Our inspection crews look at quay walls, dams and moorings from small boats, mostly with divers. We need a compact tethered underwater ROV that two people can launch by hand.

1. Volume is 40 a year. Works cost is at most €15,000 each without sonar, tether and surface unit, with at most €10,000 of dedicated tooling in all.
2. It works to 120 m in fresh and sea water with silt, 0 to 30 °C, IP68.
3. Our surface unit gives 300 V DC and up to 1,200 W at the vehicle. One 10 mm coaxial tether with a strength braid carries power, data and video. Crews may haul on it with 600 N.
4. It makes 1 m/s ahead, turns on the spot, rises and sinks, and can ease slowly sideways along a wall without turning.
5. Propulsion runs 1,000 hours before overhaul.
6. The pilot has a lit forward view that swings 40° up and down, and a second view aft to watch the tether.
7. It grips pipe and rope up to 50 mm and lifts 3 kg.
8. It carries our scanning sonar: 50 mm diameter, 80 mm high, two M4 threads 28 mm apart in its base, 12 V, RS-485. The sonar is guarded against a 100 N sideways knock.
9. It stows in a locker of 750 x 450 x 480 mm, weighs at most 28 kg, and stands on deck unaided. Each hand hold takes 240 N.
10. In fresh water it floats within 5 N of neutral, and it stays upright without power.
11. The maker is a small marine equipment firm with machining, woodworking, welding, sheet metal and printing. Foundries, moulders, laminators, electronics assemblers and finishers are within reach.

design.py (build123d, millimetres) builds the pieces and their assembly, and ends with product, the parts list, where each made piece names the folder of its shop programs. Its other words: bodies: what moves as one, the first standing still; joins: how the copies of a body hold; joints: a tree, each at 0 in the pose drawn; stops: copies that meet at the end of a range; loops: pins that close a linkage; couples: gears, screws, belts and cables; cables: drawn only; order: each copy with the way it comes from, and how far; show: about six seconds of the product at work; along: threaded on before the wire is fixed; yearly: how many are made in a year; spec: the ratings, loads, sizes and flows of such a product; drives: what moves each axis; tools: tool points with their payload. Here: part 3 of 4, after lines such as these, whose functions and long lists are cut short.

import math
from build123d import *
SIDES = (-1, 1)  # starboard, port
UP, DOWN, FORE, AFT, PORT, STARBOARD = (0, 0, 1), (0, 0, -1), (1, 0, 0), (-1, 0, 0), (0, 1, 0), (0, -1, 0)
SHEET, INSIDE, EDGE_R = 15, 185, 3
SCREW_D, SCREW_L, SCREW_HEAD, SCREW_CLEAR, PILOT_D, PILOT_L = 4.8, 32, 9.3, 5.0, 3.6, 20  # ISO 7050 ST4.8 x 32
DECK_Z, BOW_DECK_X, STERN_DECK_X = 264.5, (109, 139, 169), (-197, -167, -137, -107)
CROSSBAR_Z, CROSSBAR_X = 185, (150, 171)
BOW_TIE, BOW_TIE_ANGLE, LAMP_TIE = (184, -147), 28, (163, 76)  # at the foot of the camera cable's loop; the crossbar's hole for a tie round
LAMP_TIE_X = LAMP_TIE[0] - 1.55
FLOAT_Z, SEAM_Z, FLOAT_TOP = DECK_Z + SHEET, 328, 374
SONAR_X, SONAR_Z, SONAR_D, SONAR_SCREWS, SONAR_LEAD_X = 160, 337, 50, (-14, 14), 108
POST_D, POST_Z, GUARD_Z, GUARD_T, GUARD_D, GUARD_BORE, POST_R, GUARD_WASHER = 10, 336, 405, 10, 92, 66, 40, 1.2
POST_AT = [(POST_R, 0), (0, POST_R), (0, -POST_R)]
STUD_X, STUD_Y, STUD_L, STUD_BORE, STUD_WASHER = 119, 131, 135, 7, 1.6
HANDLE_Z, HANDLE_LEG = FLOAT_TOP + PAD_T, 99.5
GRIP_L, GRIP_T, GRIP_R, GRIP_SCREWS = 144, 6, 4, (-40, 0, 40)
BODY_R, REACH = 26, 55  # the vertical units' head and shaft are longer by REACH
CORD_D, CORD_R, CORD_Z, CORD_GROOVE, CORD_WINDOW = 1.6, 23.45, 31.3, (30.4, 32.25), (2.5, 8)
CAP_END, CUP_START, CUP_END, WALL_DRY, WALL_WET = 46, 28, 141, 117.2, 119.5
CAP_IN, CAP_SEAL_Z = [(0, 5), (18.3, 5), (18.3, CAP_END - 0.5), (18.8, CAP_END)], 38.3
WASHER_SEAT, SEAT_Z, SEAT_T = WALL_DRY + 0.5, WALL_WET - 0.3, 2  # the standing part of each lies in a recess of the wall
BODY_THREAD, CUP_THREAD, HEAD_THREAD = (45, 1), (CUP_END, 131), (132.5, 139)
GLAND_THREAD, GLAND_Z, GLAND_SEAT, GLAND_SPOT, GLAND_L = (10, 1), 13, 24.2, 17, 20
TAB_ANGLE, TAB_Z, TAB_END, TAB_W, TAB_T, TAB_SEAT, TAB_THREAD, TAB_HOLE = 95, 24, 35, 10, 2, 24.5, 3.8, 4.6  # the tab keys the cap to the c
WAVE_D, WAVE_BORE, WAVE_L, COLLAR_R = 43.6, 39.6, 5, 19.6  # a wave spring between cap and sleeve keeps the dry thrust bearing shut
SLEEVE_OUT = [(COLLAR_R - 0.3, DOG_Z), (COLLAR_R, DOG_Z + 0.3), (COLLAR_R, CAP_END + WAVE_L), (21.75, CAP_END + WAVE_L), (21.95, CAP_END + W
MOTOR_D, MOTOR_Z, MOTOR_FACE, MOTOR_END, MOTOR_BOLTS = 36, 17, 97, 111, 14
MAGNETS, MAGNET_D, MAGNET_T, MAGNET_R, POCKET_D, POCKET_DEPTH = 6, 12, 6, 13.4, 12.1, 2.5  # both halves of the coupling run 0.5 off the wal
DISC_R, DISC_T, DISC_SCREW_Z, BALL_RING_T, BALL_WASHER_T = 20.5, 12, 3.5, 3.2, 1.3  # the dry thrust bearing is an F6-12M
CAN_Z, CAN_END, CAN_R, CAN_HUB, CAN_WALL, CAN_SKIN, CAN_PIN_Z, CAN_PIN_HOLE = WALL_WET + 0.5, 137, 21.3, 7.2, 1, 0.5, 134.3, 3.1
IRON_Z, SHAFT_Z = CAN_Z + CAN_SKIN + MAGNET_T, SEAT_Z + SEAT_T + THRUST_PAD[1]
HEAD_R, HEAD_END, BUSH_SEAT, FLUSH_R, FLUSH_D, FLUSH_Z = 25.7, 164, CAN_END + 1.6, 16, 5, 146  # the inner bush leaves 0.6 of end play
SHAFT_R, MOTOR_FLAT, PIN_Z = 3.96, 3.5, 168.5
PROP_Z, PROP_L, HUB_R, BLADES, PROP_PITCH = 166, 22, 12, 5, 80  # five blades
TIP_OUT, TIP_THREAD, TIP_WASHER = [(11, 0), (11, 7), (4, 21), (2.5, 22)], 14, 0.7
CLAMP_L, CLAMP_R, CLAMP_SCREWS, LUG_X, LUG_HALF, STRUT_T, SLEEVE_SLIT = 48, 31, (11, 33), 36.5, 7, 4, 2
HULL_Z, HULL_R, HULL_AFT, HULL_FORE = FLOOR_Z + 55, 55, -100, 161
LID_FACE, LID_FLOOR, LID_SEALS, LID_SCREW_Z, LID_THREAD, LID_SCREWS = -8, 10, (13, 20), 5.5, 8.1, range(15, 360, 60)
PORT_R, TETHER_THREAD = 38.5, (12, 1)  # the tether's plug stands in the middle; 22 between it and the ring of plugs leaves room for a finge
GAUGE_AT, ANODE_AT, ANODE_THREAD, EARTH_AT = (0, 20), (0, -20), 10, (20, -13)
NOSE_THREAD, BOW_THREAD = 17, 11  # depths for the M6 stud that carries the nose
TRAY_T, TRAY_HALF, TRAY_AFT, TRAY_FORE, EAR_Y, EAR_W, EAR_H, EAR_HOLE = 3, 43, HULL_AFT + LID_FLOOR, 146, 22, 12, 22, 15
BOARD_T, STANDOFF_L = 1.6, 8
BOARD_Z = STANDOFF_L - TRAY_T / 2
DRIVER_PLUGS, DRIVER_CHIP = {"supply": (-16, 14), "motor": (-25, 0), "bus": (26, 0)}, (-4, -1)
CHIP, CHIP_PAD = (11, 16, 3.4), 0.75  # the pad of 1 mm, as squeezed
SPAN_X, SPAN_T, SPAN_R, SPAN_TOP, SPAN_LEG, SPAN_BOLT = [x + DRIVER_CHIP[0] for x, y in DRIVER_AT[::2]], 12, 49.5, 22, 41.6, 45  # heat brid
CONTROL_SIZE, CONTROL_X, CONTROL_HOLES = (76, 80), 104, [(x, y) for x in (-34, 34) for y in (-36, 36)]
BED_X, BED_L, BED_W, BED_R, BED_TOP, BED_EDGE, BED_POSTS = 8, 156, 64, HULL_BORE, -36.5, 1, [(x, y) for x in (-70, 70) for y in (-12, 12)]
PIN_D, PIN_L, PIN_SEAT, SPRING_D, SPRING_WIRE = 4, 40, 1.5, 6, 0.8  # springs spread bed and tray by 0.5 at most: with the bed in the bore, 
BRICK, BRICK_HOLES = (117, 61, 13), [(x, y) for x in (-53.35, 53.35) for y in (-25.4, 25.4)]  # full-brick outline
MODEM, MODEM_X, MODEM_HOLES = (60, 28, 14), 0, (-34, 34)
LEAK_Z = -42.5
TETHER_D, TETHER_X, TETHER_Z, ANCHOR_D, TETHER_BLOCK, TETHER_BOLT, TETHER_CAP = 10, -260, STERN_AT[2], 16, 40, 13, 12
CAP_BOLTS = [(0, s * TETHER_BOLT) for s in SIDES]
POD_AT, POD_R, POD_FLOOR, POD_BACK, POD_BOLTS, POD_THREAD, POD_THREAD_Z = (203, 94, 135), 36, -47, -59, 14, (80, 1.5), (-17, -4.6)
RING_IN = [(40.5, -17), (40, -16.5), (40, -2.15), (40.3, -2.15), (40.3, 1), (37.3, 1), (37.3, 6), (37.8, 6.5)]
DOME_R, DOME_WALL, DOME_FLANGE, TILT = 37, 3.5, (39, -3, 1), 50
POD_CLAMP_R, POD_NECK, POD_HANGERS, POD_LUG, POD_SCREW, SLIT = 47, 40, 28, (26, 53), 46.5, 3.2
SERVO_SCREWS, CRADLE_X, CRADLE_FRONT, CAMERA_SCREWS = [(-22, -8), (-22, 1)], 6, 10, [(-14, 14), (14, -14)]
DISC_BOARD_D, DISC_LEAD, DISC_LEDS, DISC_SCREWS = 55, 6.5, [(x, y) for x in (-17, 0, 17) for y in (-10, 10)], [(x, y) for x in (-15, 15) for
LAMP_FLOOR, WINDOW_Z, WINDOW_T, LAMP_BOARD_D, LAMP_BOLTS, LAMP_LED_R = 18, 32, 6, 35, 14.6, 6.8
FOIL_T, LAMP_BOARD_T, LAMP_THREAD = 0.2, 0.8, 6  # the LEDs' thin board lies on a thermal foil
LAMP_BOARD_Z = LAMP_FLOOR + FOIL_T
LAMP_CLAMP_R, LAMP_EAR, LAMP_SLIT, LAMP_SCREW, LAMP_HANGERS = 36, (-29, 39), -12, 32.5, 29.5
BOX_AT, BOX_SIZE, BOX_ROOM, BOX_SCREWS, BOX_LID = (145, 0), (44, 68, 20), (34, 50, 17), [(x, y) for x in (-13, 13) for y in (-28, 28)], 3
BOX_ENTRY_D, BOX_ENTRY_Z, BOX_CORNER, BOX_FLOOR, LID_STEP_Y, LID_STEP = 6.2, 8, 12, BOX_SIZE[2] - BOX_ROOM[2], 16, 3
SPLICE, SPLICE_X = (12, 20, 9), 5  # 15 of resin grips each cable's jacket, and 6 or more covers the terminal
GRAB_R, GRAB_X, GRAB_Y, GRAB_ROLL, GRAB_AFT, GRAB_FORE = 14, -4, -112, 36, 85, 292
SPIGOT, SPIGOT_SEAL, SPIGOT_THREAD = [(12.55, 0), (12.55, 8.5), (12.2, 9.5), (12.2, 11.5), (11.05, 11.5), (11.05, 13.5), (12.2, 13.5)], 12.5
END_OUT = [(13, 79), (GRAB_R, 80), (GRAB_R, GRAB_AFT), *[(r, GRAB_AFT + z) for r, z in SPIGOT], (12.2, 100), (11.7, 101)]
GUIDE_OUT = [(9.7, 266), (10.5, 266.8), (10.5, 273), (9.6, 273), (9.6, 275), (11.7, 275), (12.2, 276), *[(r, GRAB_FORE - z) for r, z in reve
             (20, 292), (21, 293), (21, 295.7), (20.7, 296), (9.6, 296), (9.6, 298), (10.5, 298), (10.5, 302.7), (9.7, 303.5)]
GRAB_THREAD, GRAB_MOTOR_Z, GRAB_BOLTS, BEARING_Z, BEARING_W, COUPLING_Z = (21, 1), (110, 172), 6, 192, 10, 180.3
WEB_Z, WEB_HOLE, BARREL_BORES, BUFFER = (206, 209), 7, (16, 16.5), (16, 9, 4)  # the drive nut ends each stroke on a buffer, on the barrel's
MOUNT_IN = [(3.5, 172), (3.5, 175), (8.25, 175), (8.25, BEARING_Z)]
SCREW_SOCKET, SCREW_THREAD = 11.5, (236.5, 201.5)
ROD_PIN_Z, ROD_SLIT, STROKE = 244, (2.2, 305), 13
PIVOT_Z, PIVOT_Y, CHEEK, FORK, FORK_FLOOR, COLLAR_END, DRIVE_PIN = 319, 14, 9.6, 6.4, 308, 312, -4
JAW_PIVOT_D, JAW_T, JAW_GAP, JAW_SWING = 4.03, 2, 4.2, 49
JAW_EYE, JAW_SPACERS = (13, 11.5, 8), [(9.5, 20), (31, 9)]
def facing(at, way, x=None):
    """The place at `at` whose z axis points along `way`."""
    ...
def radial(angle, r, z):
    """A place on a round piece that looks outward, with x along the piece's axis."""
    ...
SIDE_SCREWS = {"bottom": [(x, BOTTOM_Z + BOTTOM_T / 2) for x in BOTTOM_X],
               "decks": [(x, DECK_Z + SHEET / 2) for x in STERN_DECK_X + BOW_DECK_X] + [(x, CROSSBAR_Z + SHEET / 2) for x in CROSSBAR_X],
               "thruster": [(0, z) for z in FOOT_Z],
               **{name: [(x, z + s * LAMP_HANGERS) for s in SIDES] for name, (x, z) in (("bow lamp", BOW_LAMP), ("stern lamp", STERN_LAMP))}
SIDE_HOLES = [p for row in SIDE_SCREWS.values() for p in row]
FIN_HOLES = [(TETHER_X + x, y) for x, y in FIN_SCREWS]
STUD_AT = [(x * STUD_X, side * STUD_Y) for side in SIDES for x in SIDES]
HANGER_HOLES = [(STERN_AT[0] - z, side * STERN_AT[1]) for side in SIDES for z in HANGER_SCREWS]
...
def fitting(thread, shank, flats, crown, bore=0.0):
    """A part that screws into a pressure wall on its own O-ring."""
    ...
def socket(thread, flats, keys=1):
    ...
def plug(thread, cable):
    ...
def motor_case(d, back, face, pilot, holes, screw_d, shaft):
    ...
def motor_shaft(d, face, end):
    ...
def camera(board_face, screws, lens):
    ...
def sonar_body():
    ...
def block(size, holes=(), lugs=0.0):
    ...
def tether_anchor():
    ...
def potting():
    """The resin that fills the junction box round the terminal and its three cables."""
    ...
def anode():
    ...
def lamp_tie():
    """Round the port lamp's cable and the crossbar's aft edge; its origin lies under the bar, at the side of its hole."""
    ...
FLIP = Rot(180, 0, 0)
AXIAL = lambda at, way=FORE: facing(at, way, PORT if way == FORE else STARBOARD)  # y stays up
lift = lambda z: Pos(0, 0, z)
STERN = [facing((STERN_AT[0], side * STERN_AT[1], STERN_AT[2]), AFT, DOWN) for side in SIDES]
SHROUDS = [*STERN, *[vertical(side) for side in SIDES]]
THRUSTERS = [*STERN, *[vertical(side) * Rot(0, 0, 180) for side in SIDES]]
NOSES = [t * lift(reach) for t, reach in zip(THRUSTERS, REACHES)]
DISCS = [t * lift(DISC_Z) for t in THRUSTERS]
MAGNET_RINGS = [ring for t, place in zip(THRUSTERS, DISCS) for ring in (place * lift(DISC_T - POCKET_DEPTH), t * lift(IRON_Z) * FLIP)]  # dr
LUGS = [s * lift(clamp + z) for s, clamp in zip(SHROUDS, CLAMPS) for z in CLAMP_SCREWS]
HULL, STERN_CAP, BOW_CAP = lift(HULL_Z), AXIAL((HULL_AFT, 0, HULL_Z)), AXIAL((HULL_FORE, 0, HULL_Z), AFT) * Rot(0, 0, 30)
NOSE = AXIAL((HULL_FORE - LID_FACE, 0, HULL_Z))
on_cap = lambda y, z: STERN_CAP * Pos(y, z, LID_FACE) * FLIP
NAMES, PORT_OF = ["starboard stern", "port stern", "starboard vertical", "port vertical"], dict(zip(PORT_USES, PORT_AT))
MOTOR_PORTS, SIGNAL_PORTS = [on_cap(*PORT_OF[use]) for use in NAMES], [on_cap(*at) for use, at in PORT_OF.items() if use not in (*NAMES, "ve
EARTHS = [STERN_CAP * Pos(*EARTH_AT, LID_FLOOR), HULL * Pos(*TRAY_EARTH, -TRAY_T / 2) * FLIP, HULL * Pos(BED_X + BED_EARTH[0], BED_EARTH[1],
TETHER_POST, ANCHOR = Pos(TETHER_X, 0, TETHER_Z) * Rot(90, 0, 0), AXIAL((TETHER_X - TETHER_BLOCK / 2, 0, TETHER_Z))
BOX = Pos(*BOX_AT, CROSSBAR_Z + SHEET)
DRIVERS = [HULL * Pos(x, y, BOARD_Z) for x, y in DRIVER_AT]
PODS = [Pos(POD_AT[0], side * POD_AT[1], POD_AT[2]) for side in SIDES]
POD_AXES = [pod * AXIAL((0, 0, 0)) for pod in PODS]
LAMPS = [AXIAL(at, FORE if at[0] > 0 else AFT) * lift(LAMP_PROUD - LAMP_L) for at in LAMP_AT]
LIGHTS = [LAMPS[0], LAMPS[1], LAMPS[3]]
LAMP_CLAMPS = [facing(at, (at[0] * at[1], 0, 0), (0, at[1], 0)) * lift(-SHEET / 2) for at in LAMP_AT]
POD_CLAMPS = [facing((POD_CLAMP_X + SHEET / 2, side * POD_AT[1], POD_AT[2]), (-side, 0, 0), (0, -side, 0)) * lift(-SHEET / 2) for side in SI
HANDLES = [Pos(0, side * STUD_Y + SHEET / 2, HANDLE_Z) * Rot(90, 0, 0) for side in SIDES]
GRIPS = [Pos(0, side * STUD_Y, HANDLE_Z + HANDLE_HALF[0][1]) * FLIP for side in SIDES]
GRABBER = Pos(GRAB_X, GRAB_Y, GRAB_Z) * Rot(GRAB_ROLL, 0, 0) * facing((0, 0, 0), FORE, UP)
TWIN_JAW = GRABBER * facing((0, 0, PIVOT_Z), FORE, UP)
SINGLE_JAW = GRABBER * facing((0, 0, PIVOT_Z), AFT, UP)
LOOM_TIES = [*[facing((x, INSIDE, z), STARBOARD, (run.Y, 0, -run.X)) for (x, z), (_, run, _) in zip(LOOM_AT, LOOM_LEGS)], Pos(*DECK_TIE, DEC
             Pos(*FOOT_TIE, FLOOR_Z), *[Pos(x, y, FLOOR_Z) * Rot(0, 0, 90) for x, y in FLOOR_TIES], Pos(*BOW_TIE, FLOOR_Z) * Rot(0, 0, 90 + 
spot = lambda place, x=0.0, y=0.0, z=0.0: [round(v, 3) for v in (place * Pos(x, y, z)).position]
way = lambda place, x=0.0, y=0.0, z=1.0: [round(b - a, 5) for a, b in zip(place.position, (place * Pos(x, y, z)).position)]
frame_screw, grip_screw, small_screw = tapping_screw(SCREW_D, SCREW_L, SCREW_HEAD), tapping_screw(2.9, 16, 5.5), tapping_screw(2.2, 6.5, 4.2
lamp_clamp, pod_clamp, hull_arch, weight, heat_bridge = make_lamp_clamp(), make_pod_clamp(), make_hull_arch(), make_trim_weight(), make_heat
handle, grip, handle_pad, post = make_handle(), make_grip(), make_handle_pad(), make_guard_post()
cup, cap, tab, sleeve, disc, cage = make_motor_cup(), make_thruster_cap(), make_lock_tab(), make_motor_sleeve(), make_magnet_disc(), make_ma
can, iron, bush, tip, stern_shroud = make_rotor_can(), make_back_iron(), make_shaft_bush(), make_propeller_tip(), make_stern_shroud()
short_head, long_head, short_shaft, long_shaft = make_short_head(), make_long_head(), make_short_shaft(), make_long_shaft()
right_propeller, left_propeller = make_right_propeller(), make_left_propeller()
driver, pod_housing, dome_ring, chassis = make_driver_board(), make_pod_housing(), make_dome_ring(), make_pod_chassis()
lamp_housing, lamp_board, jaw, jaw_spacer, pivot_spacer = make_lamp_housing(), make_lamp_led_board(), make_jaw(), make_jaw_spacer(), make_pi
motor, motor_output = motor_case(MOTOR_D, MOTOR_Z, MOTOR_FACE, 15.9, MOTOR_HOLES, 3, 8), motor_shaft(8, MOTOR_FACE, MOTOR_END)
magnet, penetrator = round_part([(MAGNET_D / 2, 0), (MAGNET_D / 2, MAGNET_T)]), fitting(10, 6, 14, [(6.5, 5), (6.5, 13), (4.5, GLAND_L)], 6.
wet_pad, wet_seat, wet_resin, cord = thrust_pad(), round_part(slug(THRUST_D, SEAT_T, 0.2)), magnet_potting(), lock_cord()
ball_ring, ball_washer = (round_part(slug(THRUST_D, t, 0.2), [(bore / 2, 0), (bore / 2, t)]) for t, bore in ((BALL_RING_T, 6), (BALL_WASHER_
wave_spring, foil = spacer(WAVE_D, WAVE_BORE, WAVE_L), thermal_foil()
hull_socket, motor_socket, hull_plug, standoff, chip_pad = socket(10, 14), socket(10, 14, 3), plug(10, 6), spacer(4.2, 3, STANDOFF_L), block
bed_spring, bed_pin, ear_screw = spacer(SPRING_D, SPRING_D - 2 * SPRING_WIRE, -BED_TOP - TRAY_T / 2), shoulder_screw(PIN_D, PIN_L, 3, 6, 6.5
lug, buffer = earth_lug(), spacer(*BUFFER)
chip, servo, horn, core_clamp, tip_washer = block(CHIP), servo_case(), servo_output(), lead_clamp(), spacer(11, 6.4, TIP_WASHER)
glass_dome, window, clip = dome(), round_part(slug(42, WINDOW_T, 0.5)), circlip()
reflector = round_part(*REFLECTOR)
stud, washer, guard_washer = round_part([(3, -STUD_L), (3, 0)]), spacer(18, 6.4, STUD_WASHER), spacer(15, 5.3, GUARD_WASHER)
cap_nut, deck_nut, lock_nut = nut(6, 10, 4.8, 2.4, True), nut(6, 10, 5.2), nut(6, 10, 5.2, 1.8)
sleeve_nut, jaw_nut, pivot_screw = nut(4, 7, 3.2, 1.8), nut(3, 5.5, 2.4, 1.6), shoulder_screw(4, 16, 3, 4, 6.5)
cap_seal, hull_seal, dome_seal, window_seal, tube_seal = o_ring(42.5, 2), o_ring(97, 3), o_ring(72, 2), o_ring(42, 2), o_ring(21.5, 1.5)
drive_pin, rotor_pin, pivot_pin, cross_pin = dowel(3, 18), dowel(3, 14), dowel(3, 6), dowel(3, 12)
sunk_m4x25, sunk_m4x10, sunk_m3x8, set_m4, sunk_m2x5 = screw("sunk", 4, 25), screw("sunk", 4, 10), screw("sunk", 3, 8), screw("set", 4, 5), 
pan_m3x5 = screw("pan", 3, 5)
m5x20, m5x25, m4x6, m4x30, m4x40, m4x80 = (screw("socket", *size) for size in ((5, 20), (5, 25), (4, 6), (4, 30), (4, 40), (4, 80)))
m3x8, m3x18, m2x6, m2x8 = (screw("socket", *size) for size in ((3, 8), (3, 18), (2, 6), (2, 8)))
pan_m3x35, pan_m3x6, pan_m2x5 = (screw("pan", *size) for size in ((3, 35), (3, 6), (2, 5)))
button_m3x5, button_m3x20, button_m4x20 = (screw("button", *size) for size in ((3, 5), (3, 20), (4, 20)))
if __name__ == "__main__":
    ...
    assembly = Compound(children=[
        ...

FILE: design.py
        Pos(LAMP_TIE_X, LAMP_TIE[1], CROSSBAR_Z) * Rot(90, 0, 0) * lamp_tie(),  # Lamp tie-1
        TETHER_POST * make_tether_post(),  # Tether post-1
        *[Pos(x, y, FLOAT_Z) * frame_screw for x, y in FIN_HOLES],  # Post screw
        ANCHOR * tether_anchor(),  # Tether anchor-1
        ANCHOR * Rot(0, 0, -90) * make_tether_cap(),  # Tether cap-1
        *[TETHER_POST * Pos(x, y, TETHER_CAP) * m5x25 for x, y in CAP_BOLTS],  # Tether screw
        BOX * make_junction_box(),  # Junction box-1
        BOX * Pos(SPLICE_X, 0, BOX_FLOOR) * block(SPLICE),  # Lamp terminal-1
        BOX * potting(),  # Potting-1
        BOX * lift(BOX_SIZE[2]) * make_junction_lid(),  # Junction lid-1
        *[BOX * Pos(x, y, BOX_SIZE[2] + BOX_LID + LID_STEP * (y > LID_STEP_Y)) * pan_m3x35 for x, y in BOX_SCREWS],  # Box screw

        Pos() * make_lower_float(),  # Lower float-1
        Pos() * make_upper_float(),  # Upper float-1
        *[place * handle for place in HANDLES],  # Handle
        *[place * grip for place in GRIPS],  # Grip
        *[place * Pos(x, 0, GRIP_T) * grip_screw for place in GRIPS for x in GRIP_SCREWS],  # Grip screw
        *[Pos(x, y, FLOAT_TOP) * Rot(0, 0, 180 * (x < 0)) * handle_pad for x, y in STUD_AT],  # Handle pad
        *[Pos(math.copysign(HANDLE_LEG, x), y, FLOAT_TOP) * FLIP * frame_screw for x, y in STUD_AT],  # Handle screw
        *[Pos(x, y, HANDLE_Z + 7.6) * stud for x, y in STUD_AT],  # Stud
        *[Pos(x, y, z) * washer for z in (HANDLE_Z, DECK_Z - STUD_WASHER, FLOAT_Z) for x, y in STUD_AT],  # Stud washer
        *[Pos(x, y, HANDLE_Z + STUD_WASHER) * cap_nut for x, y in STUD_AT],  # Cap nut
        *[Pos(x, y, FLOAT_Z + STUD_WASHER) * deck_nut for x, y in STUD_AT],  # Deck nut
        *[Pos(x, y, DECK_Z - STUD_WASHER) * FLIP * lock_nut for x, y in STUD_AT],  # Stud nut
        Pos(SONAR_X, 0, FLOAT_Z) * make_sonar_stand(),  # Sonar stand-1
        Pos(SONAR_X, 0, SONAR_Z) * sonar_body(),  # Sonar body-1
        Pos(SONAR_X, 0, SONAR_Z) * round_part([(23.5, 51), (23.5, 74, 4), (12, 79, 30), (0, 80)]),  # Sonar boot-1
        *[Pos(SONAR_X, y, DECK_Z) * FLIP * m4x80 for y in SONAR_SCREWS],  # Sonar screw
        *[Pos(SONAR_X + x, y, POST_Z) * post for x, y in POST_AT],  # Guard post
        Pos(SONAR_X, 0, GUARD_Z) * make_guard_ring(),  # Guard ring-1
        *[Pos(SONAR_X + x, y, GUARD_Z + GUARD_T) * guard_washer for x, y in POST_AT],  # Guard washer
        *[Pos(SONAR_X + x, y, GUARD_Z + GUARD_T + GUARD_WASHER) * m5x20 for x, y in POST_AT],  # Guard screw

        *[t * cup for t in THRUSTERS],  # Motor cup
        *[t * cap for t in THRUSTERS],  # Thruster cap
        *[t * lift(CAP_SEAL_Z) * cap_seal for t in THRUSTERS],  # Cap seal
        *[t * lift(CORD_Z) * Rot(0, 0, TAB_ANGLE + 3) * cord for t in THRUSTERS],  # Lock cord
        *[t * radial(TAB_ANGLE, TAB_SEAT, 0) * tab for t in THRUSTERS],  # Lock tab
        *[t * radial(TAB_ANGLE, TAB_SEAT + TAB_T, TAB_Z) * button_m3x5 for t in THRUSTERS],  # Tab screw
        *[t * sleeve for t in THRUSTERS],  # Motor sleeve
        *[t * lift(CAP_END) * wave_spring for t in THRUSTERS],  # Sleeve spring
        *[t * motor for t in THRUSTERS],  # Thruster motor
        *[t * motor_output for t in THRUSTERS],  # Thruster motor shaft
        *[t * Pos(x, y, SLEEVE_OUT[-1][1]) * sunk_m3x8 for t in THRUSTERS for x, y in MOTOR_HOLES],  # Motor screw
        *[place * disc for place in DISCS],  # Magnet disc
        *[ring * Pos(x, y) * magnet for ring in MAGNET_RINGS for x, y in MAGNET_AT],  # Magnet
        *[place * lift(DISC_T) * cage for place in DISCS],  # Magnet cage
        *[place * radial(0, MOTOR_FLAT + 5, DISC_SCREW_Z) * set_m4 for place in DISCS],  # Disc screw
        *[place * lift(DISC_T) * ball_ring for place in DISCS],  # Thrust ring
        *[t * lift(WASHER_SEAT - BALL_WASHER_T) * ball_washer for t in THRUSTERS],  # Thrust washer
        *[t * lift(SEAT_Z) * wet_seat for t in THRUSTERS],  # Thrust seat
        *[t * lift(SHAFT_Z) * FLIP * wet_pad for t in THRUSTERS],  # Thrust pad
        *[t * can for t in THRUSTERS],  # Rotor can
        *[t * lift(IRON_Z) * iron for t in THRUSTERS],  # Back iron
        *[t * lift(IRON_Z) * wet_resin for t in THRUSTERS],  # Magnet potting
        *[t * radial(0, -7, CAN_PIN_Z) * rotor_pin for t in THRUSTERS],  # Rotor pin
        *[t * short_head for t in THRUSTERS[:2]],  # Short head
        *[t * long_head for t in THRUSTERS[2:]],  # Long head
        *[place * bush for t, nose in zip(THRUSTERS, NOSES) for place in (t * lift(BUSH_SEAT), nose * lift(HEAD_END) * FLIP)],  # Shaft bush
        *[t * short_shaft for t in THRUSTERS[:2]],  # Short shaft
        *[t * long_shaft for t in THRUSTERS[2:]],  # Long shaft
        *[nose * radial(0, -9, PIN_Z) * drive_pin for nose in NOSES],  # Drive pin
        *[nose * lift(PROP_Z) * right_propeller for nose in NOSES[::2]],  # Right propeller
        *[nose * lift(PROP_Z) * left_propeller for nose in NOSES[1::2]],  # Left propeller
        *[nose * lift(PROP_Z + PROP_L) * tip_washer for nose in NOSES],  # Tip washer
        *[nose * lift(PROP_Z + PROP_L + TIP_WASHER) * tip for nose in NOSES],  # Propeller tip
        *[place * stern_shroud for place in STERN],  # Stern shroud
        vertical(-1) * make_starboard_shroud(),  # Starboard shroud-1
        vertical(1) * make_port_shroud(),  # Port shroud-1
        *[lug * facing((LUG_X, -LUG_HALF, 0), STARBOARD) * button_m4x20 for lug in LUGS],  # Sleeve screw
        *[lug * facing((LUG_X, LUG_HALF, 0), PORT) * sleeve_nut for lug in LUGS],  # Sleeve nut
        *[Pos(x, y, FLOAT_Z) * frame_screw for x, y in HANGER_HOLES],  # Hanger screw
        *[place * penetrator for place in [*[t * radial(0, GLAND_SEAT, GLAND_Z) for t in THRUSTERS], *[pod * lift(POD_BACK) * FLIP for pod in POD_AXES], *[lamp * FLIP for lamp in LAMPS[2:]], GRABBER * lift(END_OUT[0][1]) * FLIP]],  # Penetrator

        STERN_CAP * make_hull_tube(),  # Hull tube-1
        STERN_CAP * make_stern_cap(),  # Stern cap-1
        BOW_CAP * make_bow_cap(),  # Bow cap-1
        *[place * lift(z) * hull_seal for place in (STERN_CAP, BOW_CAP) for z in LID_SEALS],  # Hull seal

        *[place * radial(a, HULL_R - 0.2, LID_SCREW_Z) * sunk_m4x10 for place in (STERN_CAP, BOW_CAP) for a in LID_SCREWS],  # Hull screw
        NOSE * make_nose(),  # Nose-1
        NOSE * lift(NOSE_THREAD - 1.5) * round_part([(3, -25), (3, 0)]),  # Nose stud-1
        *[place * hull_socket for place in SIGNAL_PORTS],  # Hull socket
        *[place * hull_plug for place in SIGNAL_PORTS],  # Cable plug
        *[place * motor_socket for place in MOTOR_PORTS],  # Thruster socket
        *[place * hull_plug for place in MOTOR_PORTS],  # Thruster plug
        on_cap(0, 0) * socket(12, 17),  # Tether socket-1
        on_cap(0, 0) * plug(12, TETHER_D),  # Tether plug-1
        on_cap(*GAUGE_AT) * fitting(10, 12, 14, [(6, 5), (6, 9)]),  # Depth sensor-1
        on_cap(*PORT_OF["vent"]) * fitting(10, 12, 14, [(5, 5), (5, 12)]),  # Vent plug-1
        on_cap(*ANODE_AT) * anode(),  # Anode-1
        *[place * lug for place in EARTHS],  # Earth lug
        *[place * lift(0.8) * m4x6 for place in EARTHS],  # Earth screw
        HULL * make_tray(),  # Tray-1
        *[HULL * facing((TRAY_AFT + 3.2, side * EAR_Y, EAR_HOLE), FORE) * ear_screw for side in SIDES],  # Tray screw
        *[HULL * Pos(x, y, -TRAY_T / 2) * standoff for x, y in STANDOFF_AT],  # Standoff
        *[place * driver for place in DRIVERS],  # Driver board
        *[place * Pos(*DRIVER_CHIP, BOARD_T) * chip for place in DRIVERS],  # Bridge chip
        *[place * Pos(*DRIVER_CHIP, BOARD_T + CHIP[2]) * chip_pad for place in DRIVERS],  # Thermal pad
        *[AXIAL((x - SPAN_T / 2, 0, HULL_Z)) * heat_bridge for x in SPAN_X],  # Heat bridge
        *[HULL * Pos(x, y, -TRAY_T / 2) * FLIP * m3x8 for x, y in SPAN_HOLES],  # Bridge screw
        HULL * Pos(CONTROL_X, 0, BOARD_Z) * make_control_board(),  # Control board-1
        *[HULL * Pos(x, y, BOARD_Z + BOARD_T) * pan_m3x6 for x, y in STANDOFF_AT],  # Board screw
        HULL * Pos(BED_X, 0, 0) * make_heat_bed(),  # Heat bed-1
        AXIAL((BED_X + BED_L / 2, 0, HULL_Z + LEAK_Z)) * block((12, 7, 3)),  # Leak probe-1
        *[HULL * Pos(x, y, BED_TOP) * bed_spring for x, y in SPRING_AT],  # Bed spring
        *[HULL * Pos(x, y, BED_TOP - PIN_SEAT + PIN_L) * bed_pin for x, y in SPRING_AT],  # Bed screw
        HULL * Pos(BED_X, 0, BED_TOP) * block(BRICK, BRICK_HOLES),  # Converter-1
        *[HULL * Pos(BED_X + x, y, BED_TOP + BRICK[2]) * m3x18 for x, y in BRICK_HOLES],  # Converter screw
        HULL * Pos(MODEM_X, 0, -TRAY_T / 2) * FLIP * block(MODEM, [(x, 0) for x in MODEM_HOLES], 8),  # Modem-1
        *[HULL * Pos(MODEM_X + x, 0, -TRAY_T / 2 - 2) * FLIP * pan_m3x5 for x in MODEM_HOLES],  # Modem screw

        *[place * pod_clamp for place in POD_CLAMPS],  # Pod clamp
        *[place * facing((-POD_LUG[0], -POD_SCREW, SHEET / 2), AFT) * m4x40 for place in POD_CLAMPS],  # Pod clamp screw
        *[Pos(x, y, CROSSBAR_Z + SHEET) * frame_screw for x, y in POD_HOLES],  # Pod hanger screw
        *[place * pod_housing for place in POD_AXES],  # Pod housing
        *[place * dome_ring for place in POD_AXES],  # Dome ring
        *[place * glass_dome for place in POD_AXES],  # Dome
        *[place * lift(-3.8) * dome_seal for place in POD_AXES],  # Dome seal
        *[pod * chassis for pod in PODS],  # Pod chassis
        *[place * Pos(0, s * POD_BOLTS, POD_FLOOR + 3) * m3x8 for place in POD_AXES for s in SIDES],  # Chassis screw
        *[pod * servo for pod in PODS],  # Tilt servo
        *[pod * facing((0, -0.9, 0), PORT, FORE) * horn for pod in PODS],  # Servo horn
        *[pod * Pos(x, y, -2.5) * small_screw for pod in PODS for x, y in SERVO_SCREWS],  # Servo screw
        *[pod * facing((0, 11, 0), PORT) * pan_m2x5 for pod in PODS],  # Horn screw
        *[pod * facing((0, -25.5, 0), PORT) * pivot_pin for pod in PODS],  # Tilt pin
        PODS[0] * make_camera_cradle(),  # Camera cradle-1
        PODS[0] * CAMERA_PLACE * camera(Rectangle(34, 36).face(), CAMERA_SCREWS, 21),  # Camera-1
        PODS[1] * make_lamp_cradle(),  # Lamp cradle-1
        PODS[1] * DISC_PLACE * make_pod_led_board(),  # Pod LED board-1
        *[pod * place * Pos(0, DISC_LEAD) * FLIP * core_clamp for pod, place in zip(PODS, (CAMERA_PLACE, DISC_PLACE))],  # Lead clamp
        *[pod * place * Pos(x, y, BOARD_T) * small_screw for pod, place, holes in zip(PODS, (CAMERA_PLACE, DISC_PLACE), (CAMERA_SCREWS, DISC_SCREWS)) for x, y in holes],  # Cradle screw

        *[place * lamp_clamp for place in LAMP_CLAMPS],  # Lamp clamp
        *[place * facing((LAMP_EAR[0], LAMP_SCREW, SHEET / 2), AFT) * m4x30 for place in LAMP_CLAMPS],  # Lamp clamp screw
        *[lamp * lamp_housing for lamp in LAMPS],  # Lamp housing
        *[lamp * lift(LAMP_FLOOR) * foil for lamp in LIGHTS],  # Thermal foil
        *[lamp * lift(LAMP_BOARD_Z) * lamp_board for lamp in LIGHTS],  # Lamp LED board
        *[lamp * reflector for lamp in LIGHTS],  # Reflector
        *[lamp * FLIP * hull_socket for lamp in LAMPS[:2]],  # Lamp socket
        *[lamp * FLIP * hull_plug for lamp in LAMPS[:2]],  # Lamp plug
        LAMPS[2] * lift(LAMP_FLOOR) * camera(Circle(LAMP_BOARD_D / 2).face(), LAMP_HOLES, 13),  # Stern camera-1
        *[lamp * Pos(x, y, LAMP_FLOOR + BOARD_T if k == 2 else LAMP_BOARD_Z + LAMP_BOARD_T) * m2x6 for k, lamp in enumerate(LAMPS) for x, y in LAMP_HOLES],  # Lamp screw
        *[lamp * lift(34.8) * window_seal for lamp in LAMPS],  # Window seal
        *[lamp * lift(WINDOW_Z) * window for lamp in LAMPS],  # Window
        *[lamp * lift(WINDOW_Z + WINDOW_T + 0.05) * clip for lamp in LAMPS],  # Circlip

        GRABBER * make_grabber_tube(),  # Grabber tube-1
        GRABBER * make_grabber_cap(),  # Grabber cap-1
        GRABBER * make_rod_guide(),  # Rod guide-1
        *[GRABBER * lift(z) * tube_seal for z in (GRAB_AFT + SPIGOT_SEAL, GRAB_FORE - SPIGOT_SEAL)],  # Tube seal
        GRABBER * lift(302.2) * o_ring(7.6, 2),  # Rod seal-1
        *[GRABBER * radial(a, GRAB_SINK, z) * sunk_m2x5 for a, z in GRAB_SCREWS],  # Tube screw
        GRABBER * make_screw_barrel(),  # Screw barrel-1
        GRABBER * make_motor_mount(),  # Motor mount-1
        GRABBER * motor_case(22, *GRAB_MOTOR_Z, 6.9, MOUNT_HOLES, 2, 4),  # Grabber motor-1
        GRABBER * motor_shaft(4, GRAB_MOTOR_Z[1], 187),  # Grabber motor shaft-1
        *[GRABBER * Pos(x, y, MOUNT_IN[1][1]) * m2x8 for x, y in MOUNT_HOLES],  # Mount screw
        GRABBER * make_lead_screw(),  # Lead screw-1
        GRABBER * radial(0, 5.5, COUPLING_Z) * screw("set", 3, 4),  # Coupling screw-1
        GRABBER * lift(BEARING_Z) * spacer(19, 12.4, BEARING_W),  # Bearing outer ring-1
        GRABBER * lift(BEARING_Z) * spacer(12.2, 7, BEARING_W),  # Bearing inner ring-1
        GRABBER * lift(BEARING_Z + BEARING_W) * nut(6, 10, 3),  # Bearing nut-1
        *[GRABBER * lift(z) * buffer for z in (WEB_Z[1], GUIDE_OUT[0][1] - BUFFER[2])],  # Buffer
        GRABBER * make_drive_nut(),  # Drive nut-1
        GRABBER * make_push_rod(),  # Push rod-1
        *[GRABBER * radial(0, -6, z) * cross_pin for z in (ROD_PIN_Z, PIVOT_Z + DRIVE_PIN)],  # Rod pin
        GRABBER * make_jaw_head(),  # Jaw head-1
        *[place * jaw for place in (SINGLE_JAW * lift(-JAW_T / 2), TWIN_JAW * lift(JAW_GAP), TWIN_JAW * lift(-JAW_GAP - JAW_T))],  # Jaw
        *[TWIN_JAW * Pos(x, y, -JAW_GAP) * jaw_spacer for x, y in JAW_SPACERS],  # Jaw spacer
        *[TWIN_JAW * Pos(x, y, JAW_GAP + JAW_T) * button_m3x20 for x, y in JAW_SPACERS],  # Jaw screw
        *[TWIN_JAW * Pos(x, y, -JAW_GAP - JAW_T) * FLIP * jaw_nut for x, y in JAW_SPACERS],  # Jaw nut
        *[GRABBER * facing((s * (JAW_T / 2 + 0.05), PIVOT_Y, PIVOT_Z), (s, 0, 0)) * pivot_spacer for s in SIDES],  # Pivot spacer
        *[GRABBER * facing((CHEEK, s * PIVOT_Y, PIVOT_Z), FORE) * pivot_screw for s in SIDES],  # Pivot screw
    ])


# ---- Product
PP, ALU, STEEL, ACETAL = "PP", "aluminium 6061-T6", "stainless steel 316", "acetal (POM)"
WHITE, BLACK, YELLOW, GREY, DARK = "#e4e8e6 plastic", "#17181a plastic", "#f0b400 paint", "#8b8a8d anodised aluminium", "#5e5d61 anodised aluminium"


def made(name, material, finish, *threads):
    return {name: {"folder": name.lower().replace(" ", "_"), "material": material, "finish": finish, **({"threads": list(threads)} if threads else {})}}


def bought(name, what, finish="stainless steel", material=STEEL, *threads, **more):
    return {name: {"bought": what, "finish": finish, "material": material, **({"threads": list(threads)} if threads else {}), **more}}


def thread(male, size, start, end, x=0.0, y=0.0):
    return {"male": male, "d": size[0], "pitch": size[1], "from": [x, y, start], "to": [x, y, end]}


def merged(*entries):
    return {name: entry for group in entries for name, entry in group.items()}


SELF_TAPPING = ("ISO 7050 ST4.8 x 32 countersunk tapping screw, cross recess, A4", "stainless steel", STEEL, thread(True, (SCREW_D, -1.6), -2.3, -SCREW_L))
THRUSTER_MOTOR = "brushless gear motor 36 mm, 36 V 170 W, planetary gearbox 4.3:1 with ball bearings for 240 N along the shaft, 0.7 N m at 1600 rpm"
GRABBER_MOTOR = "DC gear motor 22 mm, 12 V 1.2 A, planetary gearbox 29:1, 0.3 N m at 260 rpm"
SCREW_BEARING = "double-row angular contact ball bearing 30/7, 7 x 19 x 10"
BALL_THRUST = "thrust ball bearing F6-12M, 6 x 12 x 4.5, greased"
SERVO = "servo 8 mm with potentiometer, 5 V, metal gears 250:1, 0.2 N m, with horn"
SONAR = "scanning sonar head 12 V 4 W, RS-485"
SEAL = ("black rubber", "rubber NBR")
PIECES = merged(
    *[made(name, PP, WHITE) for name in ("Starboard plate", "Port plate", "Bottom plate", "Bow deck", "Stern deck", "Crossbar", "Pod clamp", "Lamp clamp", "Handle",
                                         "Handle pad", "Guard ring", "Sonar stand")],
    made("Grip", PP, "#b5a577 plastic"),
    *[made(name, "foam", YELLOW) for name in ("Lower float", "Upper float")],  # rigid closed-cell PVC foam of 150 kg/m3, sealed with epoxy
    *[made(name, ACETAL, BLACK) for name in ("Hull arch", "Grabber clamp", "Nose")], made("Lock tab", ACETAL, WHITE),
    *[made(name, "PVC", BLACK) for name in ("Junction box", "Junction lid")],
    bought("Potting", "polyurethane potting resin for underwater cable splices", BLACK, "resin"), bought("Magnet potting", "epoxy potting resin for sea water", BLACK, "resin"),
    made("Trim weight", STEEL, "stainless steel"), made("Guard post", ALU, "anodised aluminium"),
    made("Tether post", PP, BLACK), made("Tether cap", ALU, GREY), *[made(name, ALU, "aluminium") for name in ("Motor sleeve", "Heat bed", "Heat bridge")],
    made("Motor cup", STEEL, "#8b8a8d stainless steel", thread(False, BODY_THREAD, *CUP_THREAD)),  # a poor conductor: the coupling loses 3 W in its wall
    made("Thruster cap", ALU, DARK),  # its unbroken hard coat, the acetal tab and the nylon cord insulate it from the cup
    *[made(name, ACETAL, BLACK, thread(True, BODY_THREAD, *HEAD_THREAD)) for name in ("Short head", "Long head")],
    *[made(name, STEEL, "stainless steel", thread(True, (6, 1), *shaft_thread(reach))) for name, reach in (("Short shaft", 0), ("Long shaft", REACH))],
    made("Propeller tip", ACETAL, BLACK, thread(False, (6, 1), 0, TIP_THREAD)), made("Shaft bush", "PTFE", WHITE),
    *[made(name, "stainless steel 430", "stainless steel") for name in ("Magnet disc", "Back iron")],  # magnetic; the water reaches neither
    *[made(name, STEEL, "stainless steel") for name in ("Rotor can", "Push rod", "Jaw spacer", "Pivot spacer")],
    *[made(name, "PA12", BLACK) for name in ("Magnet cage", "Stern shroud", "Starboard shroud", "Port shroud", "Pod chassis", "Lamp cradle")],
    *[made(name, "PA12", "#dcdcd4 plastic") for name in ("Right propeller", "Left propeller", "Camera cradle")],
    *[made(name, ALU, DARK) for name in ("Hull tube", "Stern cap", "Grabber cap")], *[made(name, ALU, GREY) for name in ("Bow cap", "Grabber tube", "Lamp housing")],
    made("Tray", "aluminium 5052-H32", "aluminium"),
    *[made(name, "FR4", "green") for name in ("Driver board", "Control board")], *[made(name, "FR4", "white") for name in ("Pod LED board", "Lamp LED board")],
    made("Pod housing", ALU, DARK, thread(True, POD_THREAD, *POD_THREAD_Z[::-1])), made("Dome ring", ALU, GREY, thread(False, POD_THREAD, POD_THREAD_Z[0], RING_IN[2][1])),
    made("Rod guide", ALU, GREY, thread(True, GRAB_THREAD, 266, 273), thread(True, GRAB_THREAD, 303.5, 298)), made("Jaw head", ALU, GREY, thread(False, GRAB_THREAD, 296, 302.1)),
    made("Screw barrel", ALU, "aluminium", thread(False, GRAB_THREAD, 183, 190), thread(False, GRAB_THREAD, 275, 265.5)),
    made("Motor mount", ALU, "aluminium", thread(True, GRAB_THREAD, 189.5, 184.3)),
    made("Lead screw", STEEL, "stainless steel", thread(True, (6, 1), *SCREW_THREAD)), made("Drive nut", "phosphor bronze", "bronze", thread(False, (6, 1), 213, 239)),
    made("Jaw", STEEL, "blackened steel"),
    *[bought(name, *SELF_TAPPING) for name in ("Frame screw", "Handle screw", "Hanger screw", "Pod hanger screw", "Post screw")],
    bought("Grip screw", "ISO 7050 ST2.9 x 16 countersunk tapping screw, cross recess, A4", "stainless steel", STEEL, thread(True, (2.9, -1.1), -1.3, -16)),
    *[bought(name, what) for name, what in {
        "Weight screw": "ISO10642 M4x25", "Arch screw": "ISO4762 M5x25", "Tether screw": "ISO4762 M5x25", "Box screw": "ISO7045 M3x35", "Stud": "ROD M6x135",
        "Stud washer": "DIN 9021 M6 large washer", "Cap nut": "DIN1587 M6", "Deck nut": "ISO4032 M6", "Stud nut": "ISO7040 M6", "Sonar screw": "ISO4762 M4x80", "Guard screw": "ISO4762 M5x20",
        "Guard washer": "DIN 9021 M5 large washer", "Rotor pin": "ISO2338 3x14",
        "Tab screw": "ISO7380 M3x5", "Motor screw": "ISO10642 M3x8", "Disc screw": "ISO4026 M4x5", "Drive pin": "ISO2338 3x18", "Sleeve screw": "ISO7380 M4x20",
        "Sleeve nut": "ISO10511 M4", "Hull screw": "ISO10642 M4x10", "Nose stud": "ROD M6x25", "Standoff": "STANDOFF M3x8",
        "Board screw": "ISO7045 M3x6", "Converter screw": "ISO4762 M3x18", "Modem screw": "ISO7045 M3x5", "Pod clamp screw": "ISO4762 M4x40",
        "Chassis screw": "ISO4762 M3x8", "Servo screw": "TAPPING 2.2x6.5", "Cradle screw": "TAPPING 2.2x6.5", "Horn screw": "ISO7045 M2x5", "Tilt pin": "ISO2338 3x6",
        "Lamp clamp screw": "ISO4762 M4x30", "Lamp screw": "ISO4762 M2x6", "Tube screw": "ISO10642 M2x5", "Earth screw": "ISO4762 M4x6", "Coupling screw": "ISO4026 M3x4", "Mount screw": "ISO4762 M2x8",
        "Bearing nut": "ISO4035 M6", "Rod pin": "ISO2338 3x12", "Jaw screw": "ISO7380 M3x20",
        "Jaw nut": "ISO10511 M3", "Bridge screw": "ISO4762 M3x8"}.items()],
    *[bought(name, "ORING " + size, *SEAL) for name, size in {"Cap seal": "42.5x2", "Hull seal": "97x3", "Dome seal": "72x2", "Window seal": "42x2", "Tube seal": "21.5x1.5", "Rod seal": "7.6x2"}.items()],
    {"Magnet": {"bought": "MAGNET 12x6"}},  # grade N52, poles in turn
    *[bought(name, SCREW_BEARING, "steel", "bearing steel 100Cr6") for name in ("Bearing outer ring", "Bearing inner ring")],
    *[bought(name, BALL_THRUST, "steel", "bearing steel 100Cr6") for name in ("Thrust ring", "Thrust washer")],
    bought("Thrust pad", "carbon-graphite pump thrust washer 12 x 4 x 3.3 with four water grooves", "#2a2a2c plastic", "carbon-graphite", grams=0.6),
    bought("Thrust seat", "silicon carbide pump thrust disc 12 x 2, lapped", "#4a4c50 plastic", "silicon carbide", grams=0.7),
    bought("Lock cord", "nylon monofilament locking cord 1.6 x 145", WHITE, "PA6", flexible=True),
    bought("Buffer", "polyurethane buffer ring 16 x 9 x 4, 90 Shore A", "#b04a1e plastic", "TPU"),
    bought("Anode", "zinc button anode 18 x 10 with M6 stud", "zinc", "zinc", thread(True, (6, 1), 0, -8)),
    bought("Tip washer", "DIN 6798 A 6.4 serrated lock washer, A4"), bought("Earth lug", "earth ring terminal M4, serrated", "steel", "copper"),
    bought("Tether anchor", "tether termination: flanged polyurethane stop moulded onto the aramid braid, 2 kN", BLACK, "TPE"),
    bought("Lead clamp", "adhesive cable clamp for three 1 mm leads", WHITE, "PA6"), bought("Leak probe", "adhesive water leak probe, 3.3 V", WHITE, "PC"),
    bought("Circlip", "DIN 472 retaining clip for a 42 bore, 1.75 thick", "stainless steel", "stainless spring steel 301", flexible=True),
    bought("Pivot screw", "hex socket shoulder screw 4 x 16, M3, A4", "stainless steel", STEEL, thread(True, (3, 0.5), -16, -20)),
    bought("Grabber tie", "cable tie 7.6 x 200", WHITE, "PA6", flexible=True), bought("Hull tie", "cable tie 12.6 x 540", BLACK, "PA6", flexible=True),
    bought("Loom tie", "cable tie 3.6 x 100 with push-in peg", WHITE, "PA6"), bought("Lamp tie", "cable tie 3.6 x 100", WHITE, "PA6", flexible=True),
    bought("Bed screw", "hex socket shoulder screw 4 x 40, M3, A4", "stainless steel", STEEL, thread(True, (3, 0.5), -PIN_L, -PIN_L - 6)),
    bought("Tray screw", "hex socket shoulder screw 5 x 3.2, M4, A4", "stainless steel", STEEL, thread(True, (4, 0.7), -3.2, -9.2)),
    bought("Bed spring", "compression spring 0.8 x 6, free length 48, 1.2 N/mm", "stainless steel", "stainless spring steel 301", grams=1.6),
    bought("Sleeve spring", f"crest-to-crest wave spring with shim ends {WAVE_D} x {WAVE_BORE}, free length 9, 45 N/mm", "stainless steel", "stainless spring steel 301", grams=7),
    bought("Thruster motor", THRUSTER_MOTOR, BLACK, STEEL, *[thread(False, (3, 0.5), MOTOR_FACE, MOTOR_FACE - 7, x, y) for x, y in MOTOR_HOLES], grams=450),
    bought("Thruster motor shaft", THRUSTER_MOTOR),
    bought("Grabber motor", GRABBER_MOTOR, "steel", STEEL, *[thread(False, (2, 0.4), GRAB_MOTOR_Z[1], GRAB_MOTOR_Z[1] - 7, x, y) for x, y in MOUNT_HOLES], grams=107),
    bought("Grabber motor shaft", GRABBER_MOTOR),
    bought("Tilt servo", SERVO, BLACK, ALU, grams=7), bought("Servo horn", SERVO, "steel", STEEL, thread(False, (2, 0.4), 9.9, 5), grams=1),
    bought("Sonar body", SONAR, BLACK, ALU, *[thread(False, (4, 0.7), 0, 10, 0, y) for y in SONAR_SCREWS], grams=260), bought("Sonar boot", SONAR, "#124a7c plastic", "PA6", grams=65),
    bought("Camera", "board camera full HD with M12 lens, 12 V 1.5 W", "#1d3a34 plastic", "PC", grams=18),
    bought("Stern camera", "board camera with M12 lens, 12 V 1 W", BLACK, "PC", grams=12),
    bought("Dome", "acrylic dome port 74 x 3.5 with flange, 300 m", "clear", "acrylic"), bought("Window", "toughened glass window 42 x 6", "clear", "glass"),
    bought("Lamp terminal", "terminal block, 2 poles with 3 clamps each, 250 V 10 A", "#8f9294 plastic", "PA6"), bought("Reflector", "LED reflector 35 mm with flange, metallised inside", "chrome", "PC"),
    bought("Penetrator", "cable gland M10 x 1 with O-ring, for 6 mm cable, 300 m", BLACK, ALU, thread(True, GLAND_THREAD, 0, -6)),
    *[piece for socket_, plug_, kind, look in (("Hull socket", "Cable plug", "one key, 8 pins, 60 V 4 A", ("stainless steel", STEEL)), ("Lamp socket", "Lamp plug", "one key, 2 pins, 60 V 4 A", (BLACK, ALU)),
                                               ("Thruster socket", "Thruster plug", "three keys, 3 pins, 60 V 10 A", ("stainless steel", STEEL)))
      for piece in (bought(socket_, f"keyed underwater bulkhead socket M10 x 1 with O-ring, {kind}", *look, thread(True, GLAND_THREAD, 0, -12), thread(True, (12, 1), 14, 5)),
                    bought(plug_, f"keyed underwater plug with fluted locking sleeve, {kind}", BLACK, ACETAL, thread(False, (12, 1), 6, 14)))],
    bought("Tether socket", "keyed coaxial underwater bulkhead socket with earth contact, M12 x 1 with O-ring, 600 V 5 A", "stainless steel", STEEL, thread(True, TETHER_THREAD, 0, -12), thread(True, (14, 1), 14, 5)),
    bought("Tether plug", "keyed coaxial underwater plug with earth contact and locking sleeve, 600 V 5 A", BLACK, ACETAL, thread(False, (14, 1), 6, 14)),
    bought("Depth sensor", "pressure sensor 30 bar M10 x 1 with O-ring, 3.3 V I2C", "stainless steel", STEEL, thread(True, GLAND_THREAD, 0, -12)),
    bought("Vent plug", "vacuum test plug M10 x 1 with O-ring", "stainless steel", STEEL, thread(True, GLAND_THREAD, 0, -12)),
    bought("Converter", "isolated DC-DC converter, full brick, 300 V to 36 V 33 A, with input fuse", BLACK, ALU, grams=230),
    bought("Modem", "coaxial tether modem for video and data with supply filter, 300 V 5 A", "aluminium", ALU, grams=45),
    bought("Bridge chip", "DRV8332DKD three-phase bridge chip 50 V 8 A", BLACK, "PBT-GF30", grams=2),
    bought("Thermal pad", "thermal gap pad 16 x 11 x 1, 6 W/mK", "#8f9294 plastic", "silicone"),
    bought("Thermal foil", "insulating thermal tape 0.2, adhesive on both sides, 1.8 W/mK, punched to 35 x 10", WHITE, "acrylic"),
)


def copies(name, *numbers):
    """Copies by number; (a, b) stands for a to b."""
    return [f"{name}-{k}" for n in numbers or (1,) for k in (range(n[0], n[1] + 1) if isinstance(n, tuple) else [n])]


def share(name, k, each):
    """The kth of equal lots of a piece's copies."""
    return copies(name, ((k - 1) * each + 1, k * each))


def put(names, direction=None, travel=40):
    names = [names] if isinstance(names, str) else names
    return {"put": names, **({"from": list(direction), "travel": travel} if direction else {})}


def group(name, *steps):
    return {"group": name, "steps": list(steps)}


HEADS, SHAFTS = (copies("Short " + part, 1, 2) + copies("Long " + part, 1, 2) for part in ("head", "shaft"))
PROPELLERS = ["Right propeller-1", "Left propeller-1", "Right propeller-2", "Left propeller-2"]
SHROUD_COPIES = ["Stern shroud-1", "Stern shroud-2", "Starboard shroud-1", "Port shroud-1"]
TILTS, CRADLES, CARRIED = ("camera", "pod lamp"), ("Camera cradle-1", "Lamp cradle-1"), ("Camera-1", "Pod LED board-1")
WALL_TIES, BOTTOM_TIES, CRADLE_SCREWS = copies("Loom tie", 1, 2), copies("Loom tie", (4, len(LOOM_TIES))), (copies("Cradle screw", 1, 2), copies("Cradle screw", (3, 6)))
on_disc = lambda k: [*share("Magnet", 2 * k - 1, MAGNETS), f"Magnet cage-{k}"]
in_can = lambda k: [*share("Magnet", 2 * k, MAGNETS), f"Back iron-{k}", f"Magnet potting-{k}", f"Thrust pad-{k}"]
coupling = lambda k: [f"Magnet disc-{k}", f"Disc screw-{k}", *on_disc(k), f"Rotor can-{k}", f"Rotor pin-{k}", *in_can(k)]

# A propeller's body holds both halves of its magnetic coupling, which turn as one up to the slip torque
BODIES = {"frame": ["Bottom plate-1"],
          **{f"{name} propeller": [PROPELLERS[k - 1], SHAFTS[k - 1], f"Thruster motor shaft-{k}", *coupling(k), f"Thrust ring-{k}", f"Drive pin-{k}",
                                    f"Tip washer-{k}", f"Propeller tip-{k}"] for k, name in enumerate(NAMES, 1)},
          **{name: [CRADLES[k - 1], CARRIED[k - 1], f"Servo horn-{k}", f"Horn screw-{k}", f"Lead clamp-{k}", *CRADLE_SCREWS[k - 1]] for k, name in enumerate(TILTS, 1)},
          "lead screw": ["Lead screw-1", "Grabber motor shaft-1", "Coupling screw-1", "Bearing inner ring-1", "Bearing nut-1"],
          "push rod": ["Push rod-1", "Drive nut-1", *copies("Rod pin", 1, 2)],
          "single jaw": ["Jaw-1"], "twin jaw": [*copies("Jaw", 2, 3), *copies("Jaw spacer", 1, 2), *copies("Jaw screw", 1, 2), *copies("Jaw nut", 1, 2)]}

# Set screws, shoulder, tab, tube and motor screws, the bearing nut and the grabber's M21 threads go in with thread locker, which no join lists
# The thrust pads and seats, bushes, buffers and dowels are also captive between their neighbours.
JOINS = [["Lower float-1", "Upper float-1", "glue"], *[[post, "Upper float-1", "glue"] for post in copies("Guard post", (1, 3))],
         *[[arch_, "Hull tube-1", "clamp"] for arch_ in copies("Hull arch", 1, 2)], ["Grabber clamp-1", "Grabber tube-1", "clamp"],
         ["Grabber tie-1", "Grabber tube-1", "tie"], ["Hull tie-1", "Hull tube-1", "tie"], ["Lamp tie-1", "Crossbar-1", "tie"],  # cable ties, held by their ratchets
         *[[tie, "Port plate-1", "press"] for tie in WALL_TIES], *[[tie, "Bottom plate-1", "press"] for tie in BOTTOM_TIES], ["Loom tie-3", "Bow deck-1", "press"],  # their pegs are barbed
         *[[part, f"Magnet disc-{k}", "glue"] for k in range(1, 5) for part in on_disc(k)], *[[part, f"Rotor can-{k}", "glue"] for k in range(1, 5) for part in in_can(k)],
         *[join for k, shaft in enumerate(SHAFTS, 1) for join in ([f"Rotor pin-{k}", shaft, "press"], [f"Rotor can-{k}", shaft, "glue"])],  # retaining compound shuts the crevice to the shaft
         *[[f"Thermal foil-{k}", f"Lamp LED board-{k}", "glue"] for k in (1, 2, 3)], *[[shroud_, head, "clamp"] for shroud_, head in zip(SHROUD_COPIES[2:], HEADS[2:])],
         *[join for k in range(1, 5) for join in ([SHROUD_COPIES[k - 1], f"Motor cup-{k}", "clamp"], [f"Thrust seat-{k}", f"Motor cup-{k}", "glue"], [f"Drive pin-{k}", SHAFTS[k - 1], "press"],
                                                  *[[bush_, HEADS[k - 1], "press"] for bush_ in share("Shaft bush", k, 2)], [f"Lamp clamp-{k}", f"Lamp housing-{k}", "clamp"],
                                                  [f"Bridge chip-{k}", f"Driver board-{k}", "solder"], [f"Thermal pad-{k}", f"Bridge chip-{k}", "glue"])],  # the pad sticks by its own tack
         *[[f"Magnet-{2 * k * MAGNETS + 1}", f"Magnet-{(2 * k + 1) * MAGNETS + 1}", "magnet"] for k in range(4)],  # all six pairs pull, through the cup's wall
         *[[standoff_, "Tray-1", "press"] for standoff_ in copies("Standoff", (1, len(STANDOFF_AT)))],
         *[join for k in (1, 2) for join in ([f"Pod clamp-{k}", f"Pod housing-{k}", "clamp"], [f"Tilt pin-{k}", f"Pod chassis-{k}", "glue"],
                                             [f"Lead clamp-{k}", CARRIED[k - 1], "glue"])],
         *[["Potting-1", part, "glue"] for part in ("Junction box-1", "Lamp terminal-1")],
         ["Buffer-1", "Screw barrel-1", "glue"], ["Buffer-2", "Rod guide-1", "glue"], ["Leak probe-1", "Heat bed-1", "glue"], ["Rod pin-1", "Drive nut-1", "press"], ["Rod pin-2", "Push rod-1", "press"]]

hinge = lambda name, moves, at, axis, **more: {"name": name, "type": "hinge", "on": "frame", "moves": moves, "at": at, "axis": list(axis), **more}
JOINTS = [*[hinge(f"{name} thrust", f"{name} propeller", spot(nose, z=PROP_Z), way(nose)) for name, nose in zip(NAMES, NOSES)],
          *[hinge(f"{name} tilt", name, spot(pod), PORT, range=[-TILT, TILT]) for name, pod in zip(TILTS, PODS)],
          {"name": "grip", "type": "slide", "on": "frame", "moves": "push rod", "at": spot(GRABBER, z=PIVOT_Z + DRIVE_PIN), "axis": list(FORE), "range": [0, STROKE]},
          hinge("grip screw", "lead screw", spot(GRABBER, z=BEARING_Z), FORE),
          hinge("single jaw", "single jaw", spot(GRABBER, y=PIVOT_Y, z=PIVOT_Z), way(GRABBER, -1, 0, 0), range=[0, JAW_SWING]),
          hinge("twin jaw", "twin jaw", spot(GRABBER, y=-PIVOT_Y, z=PIVOT_Z), way(GRABBER, 1, 0, 0), range=[0, JAW_SWING])]


def thruster_steps(k):
    t, name, shroud_ = THRUSTERS[k - 1], NAMES[k - 1], SHROUDS[k - 1]
    nose, tail, side, tab_side = way(t), way(t, z=-1), way(t, 1, 0, 0), way(t * radial(TAB_ANGLE, 0, 0))
    return [group(f"{name} inner disc", put(f"Magnet disc-{k}"), put(share("Magnet", 2 * k - 1, MAGNETS), nose, 15), put(f"Magnet cage-{k}", nose, 15),
                  put([f"Thrust ring-{k}", f"Thrust washer-{k}"], nose, 15)),
            group(f"{name} drive", put([f"Thruster motor-{k}", f"Thruster motor shaft-{k}"]), put(f"Motor sleeve-{k}", nose, 75), put(share("Motor screw", k, 4), nose, 20),
                  put(f"@{name} inner disc", nose, 20), put(f"Disc screw-{k}", side, 25), put(f"Sleeve spring-{k}", tail, 45)),
            group(f"{name} shaft", put(f"Rotor can-{k}"), put(share("Magnet", 2 * k, MAGNETS), nose, 20), put(f"Back iron-{k}", nose, 15), {"put": [f"Magnet potting-{k}"], "in_place": "poured"},
                  put(f"Thrust pad-{k}", tail, 15), put(SHAFTS[k - 1], nose, 15), put(f"Rotor pin-{k}", side, 35)),
            group(f"{name} head", put(HEADS[k - 1]), put(f"Shaft bush-{2 * k - 1}", tail, 20), put(f"Shaft bush-{2 * k}", nose, 15), put(f"@{name} shaft", tail, 130), put(f"Drive pin-{k}", side, 40)),
            group(f"{name} cap", put(f"Thruster cap-{k}"), put(f"Cap seal-{k}", nose, 20), put(f"Penetrator-{k}", side, 15)),
            group(f"{name} thruster", put(f"Motor cup-{k}"), put(f"Thrust seat-{k}", nose, 25), put(f"@{name} drive", tail, 100), put(f"@{name} cap", tail, 40),
                  {"put": [f"Lock cord-{k}"], "in_place": "threaded"}, put(f"Lock tab-{k}", tab_side, 10), put(f"Tab screw-{k}", tab_side, 10),
                  put(SHROUD_COPIES[k - 1], nose, 80), put(f"@{name} head", nose, 140),
                  put(share("Sleeve screw", k, 2), way(shroud_, 0, -1, 0), 25), put(share("Sleeve nut", k, 2), way(shroud_, 0, 1, 0), 10),
                  put(PROPELLERS[k - 1], nose, 45), put(f"Tip washer-{k}", nose, 20), put(f"Propeller tip-{k}", nose, 20))]


def pod_steps(k):
    name, outward = TILTS[k - 1], (0, SIDES[k - 1], 0)
    return [group(f"{name} tilt unit", put(f"Pod chassis-{k}"), put([f"Tilt servo-{k}", f"Servo horn-{k}"], UP, 40), put(share("Servo screw", k, 2), UP, 40),
                  {"put": [CRADLES[k - 1]], "path": [[0, 3.6, 0], [30, 0, 0]]}, put(f"Tilt pin-{k}", STARBOARD, 15), put(f"Horn screw-{k}", PORT, 30)),
            group(f"{name} board", put(CARRIED[k - 1]), put(f"Lead clamp-{k}", AFT, 10)),
            group(f"{name} pod", put(f"Pod housing-{k}"), put(f"Penetrator-{4 + k}", AFT, 15), put(f"@{name} tilt unit", FORE, 55), put(share("Chassis screw", k, 2), FORE, 75),
                  put(f"@{name} board", FORE, 15), put(CRADLE_SCREWS[k - 1], FORE, 30), put(f"Dome seal-{k}", FORE, 50), put(f"Dome-{k}", FORE, 50), put(f"Dome ring-{k}", FORE, 70),
                  put(f"Pod clamp-{k}", AFT, 70), put(f"Pod clamp screw-{k}", outward, 50))]


def lamp_steps(k):
    front, back, light = way(LAMPS[k - 1]), way(LAMPS[k - 1], z=-1), min(k, 3)
    return group(f"lamp {k}", put(f"Lamp housing-{k}"), put(f"Penetrator-{4 + k}" if k > 2 else f"Lamp socket-{k}", back, 15),
                 *[put(part, front, 30) for part in (["Stern camera-1"] if k == 3 else [f"Thermal foil-{light}", f"Lamp LED board-{light}"])],
                 put(share("Lamp screw", k, 2), front, 35), *([] if k == 3 else [put(f"Reflector-{light}", front, 30)]), put(f"Window seal-{k}", front, 15), put(f"Window-{k}", front, 15),
                 put(f"Circlip-{k}", front, 10), put(f"Lamp clamp-{k}", front, 25), put(f"Lamp clamp screw-{k}", way(LAMP_CLAMPS[k - 1], -1, 0, 0), 40))

def side_screws(side, row):
    first = 1 + (side > 0) * len(SIDE_HOLES)
    return put([f"Frame screw-{first + SIDE_HOLES.index(at)}" for at in SIDE_SCREWS[row]], (0, side, 0))


def side_steps(side):
    k, inward, plate = 1 + (side > 0), (0, -side, 0), ("Starboard", "Port")[side > 0]
    return group(f"{plate.lower()} side", put(f"{plate} plate-1"), put(f"@{NAMES[1 + k]} thruster", inward, 60), side_screws(side, "thruster"),
                 put(f"@lamp {k + 2}", inward, 60), side_screws(side, "stern lamp"),
                 put(share("Trim weight", k, 2), inward, 15), put(share("Weight screw", k, 2), (0, side, 0)))


def handle_steps(k):
    return group(f"handle {k}", put(f"Handle-{k}"), put(f"Grip-{k}", DOWN), put(share("Grip screw", k, 3), DOWN, 45), put(share("Handle pad", k, 2), DOWN, 10), put(share("Handle screw", k, 2), DOWN))


def stud_steps(k):
    """A deck's two studs hang on their upper nuts until the lower ones clamp them."""
    return [put(copies("Stud washer", k + 8, k + 10), UP, 10), *[put(f"@stud {n}", UP, 30) for n in (k, k + 2)], put(copies("Stud washer", k + 4, k + 6), DOWN, 15),
            put(copies("Stud nut", k, k + 2), DOWN, 15)]


PIN_WAY, PIN_BACK = way(GRABBER, 1, 0, 0), way(GRABBER, -1, 0, 0)
ORDER = [*[step for k in range(1, 5) for step in thruster_steps(k)], *pod_steps(1), *pod_steps(2), *[lamp_steps(k) for k in range(1, 5)], handle_steps(1), handle_steps(2),
         group("jaws", put("Push rod-1"), put("Jaw-1", FORE, 20), put("Rod pin-2", PIN_WAY, 15), put("Jaw-2", PIN_WAY, 10), put(copies("Jaw screw", 1, 2), PIN_WAY, 20),
               put(copies("Jaw spacer", 1, 2), PIN_BACK, 20), put("Jaw-3", PIN_BACK, 15), put(copies("Jaw nut", 1, 2), PIN_BACK, 10)),
         group("rod guide", put("Rod guide-1"), put("Rod seal-1", FORE, 10), put("Tube seal-2", AFT, 20), put("Buffer-2", AFT, 10)),
         group("screw drive", put(["Grabber motor-1", "Grabber motor shaft-1"]), put("Motor mount-1", FORE, 25), put(copies("Mount screw", 1, 2), FORE, 30), put("Lead screw-1", FORE, 20),
               put("Coupling screw-1", PIN_WAY, 15), put(["Bearing outer ring-1", "Bearing inner ring-1"], FORE), put("Bearing nut-1", FORE, 40), put("Screw barrel-1", FORE, 60),
               put("Buffer-1", FORE, 70)),
         group("grabber cap", put("Grabber cap-1"), put("Tube seal-1", FORE, 10), put("Penetrator-9", AFT, 15)),
         group("grabber", put("Jaw head-1"), put("@jaws", FORE, 90), put(copies("Pivot spacer", 1, 2), way(GRABBER, 0, 1, 0), 20), put(copies("Pivot screw", 1, 2), PIN_WAY, 30),
               put("@rod guide", AFT, 75), put("Drive nut-1", AFT, 15), put("Rod pin-1", PIN_WAY, 20), put("@screw drive", AFT, 70), put("Grabber tube-1", AFT, 200), put("@grabber cap", AFT, 20),
               *[put(f"Tube screw-{k}", way(GRABBER * radial(a, 0, 0)), 10) for k, (a, z) in enumerate(GRAB_SCREWS, 1)]),
         group("heat bed", put("Heat bed-1"), put("Converter-1", UP, 10), put(copies("Converter screw", (1, 4)), UP, 25), put("Earth lug-3", UP, 10), put("Earth screw-3", UP, 15),
               put("Leak probe-1", FORE, 10), put(copies("Bed spring", (1, 4)), UP, 10)),
         *[group(f"driver {k}", put(f"Driver board-{k}"), put(f"Bridge chip-{k}", UP, 20), put(f"Thermal pad-{k}", UP, 20)) for k in range(1, 5)],
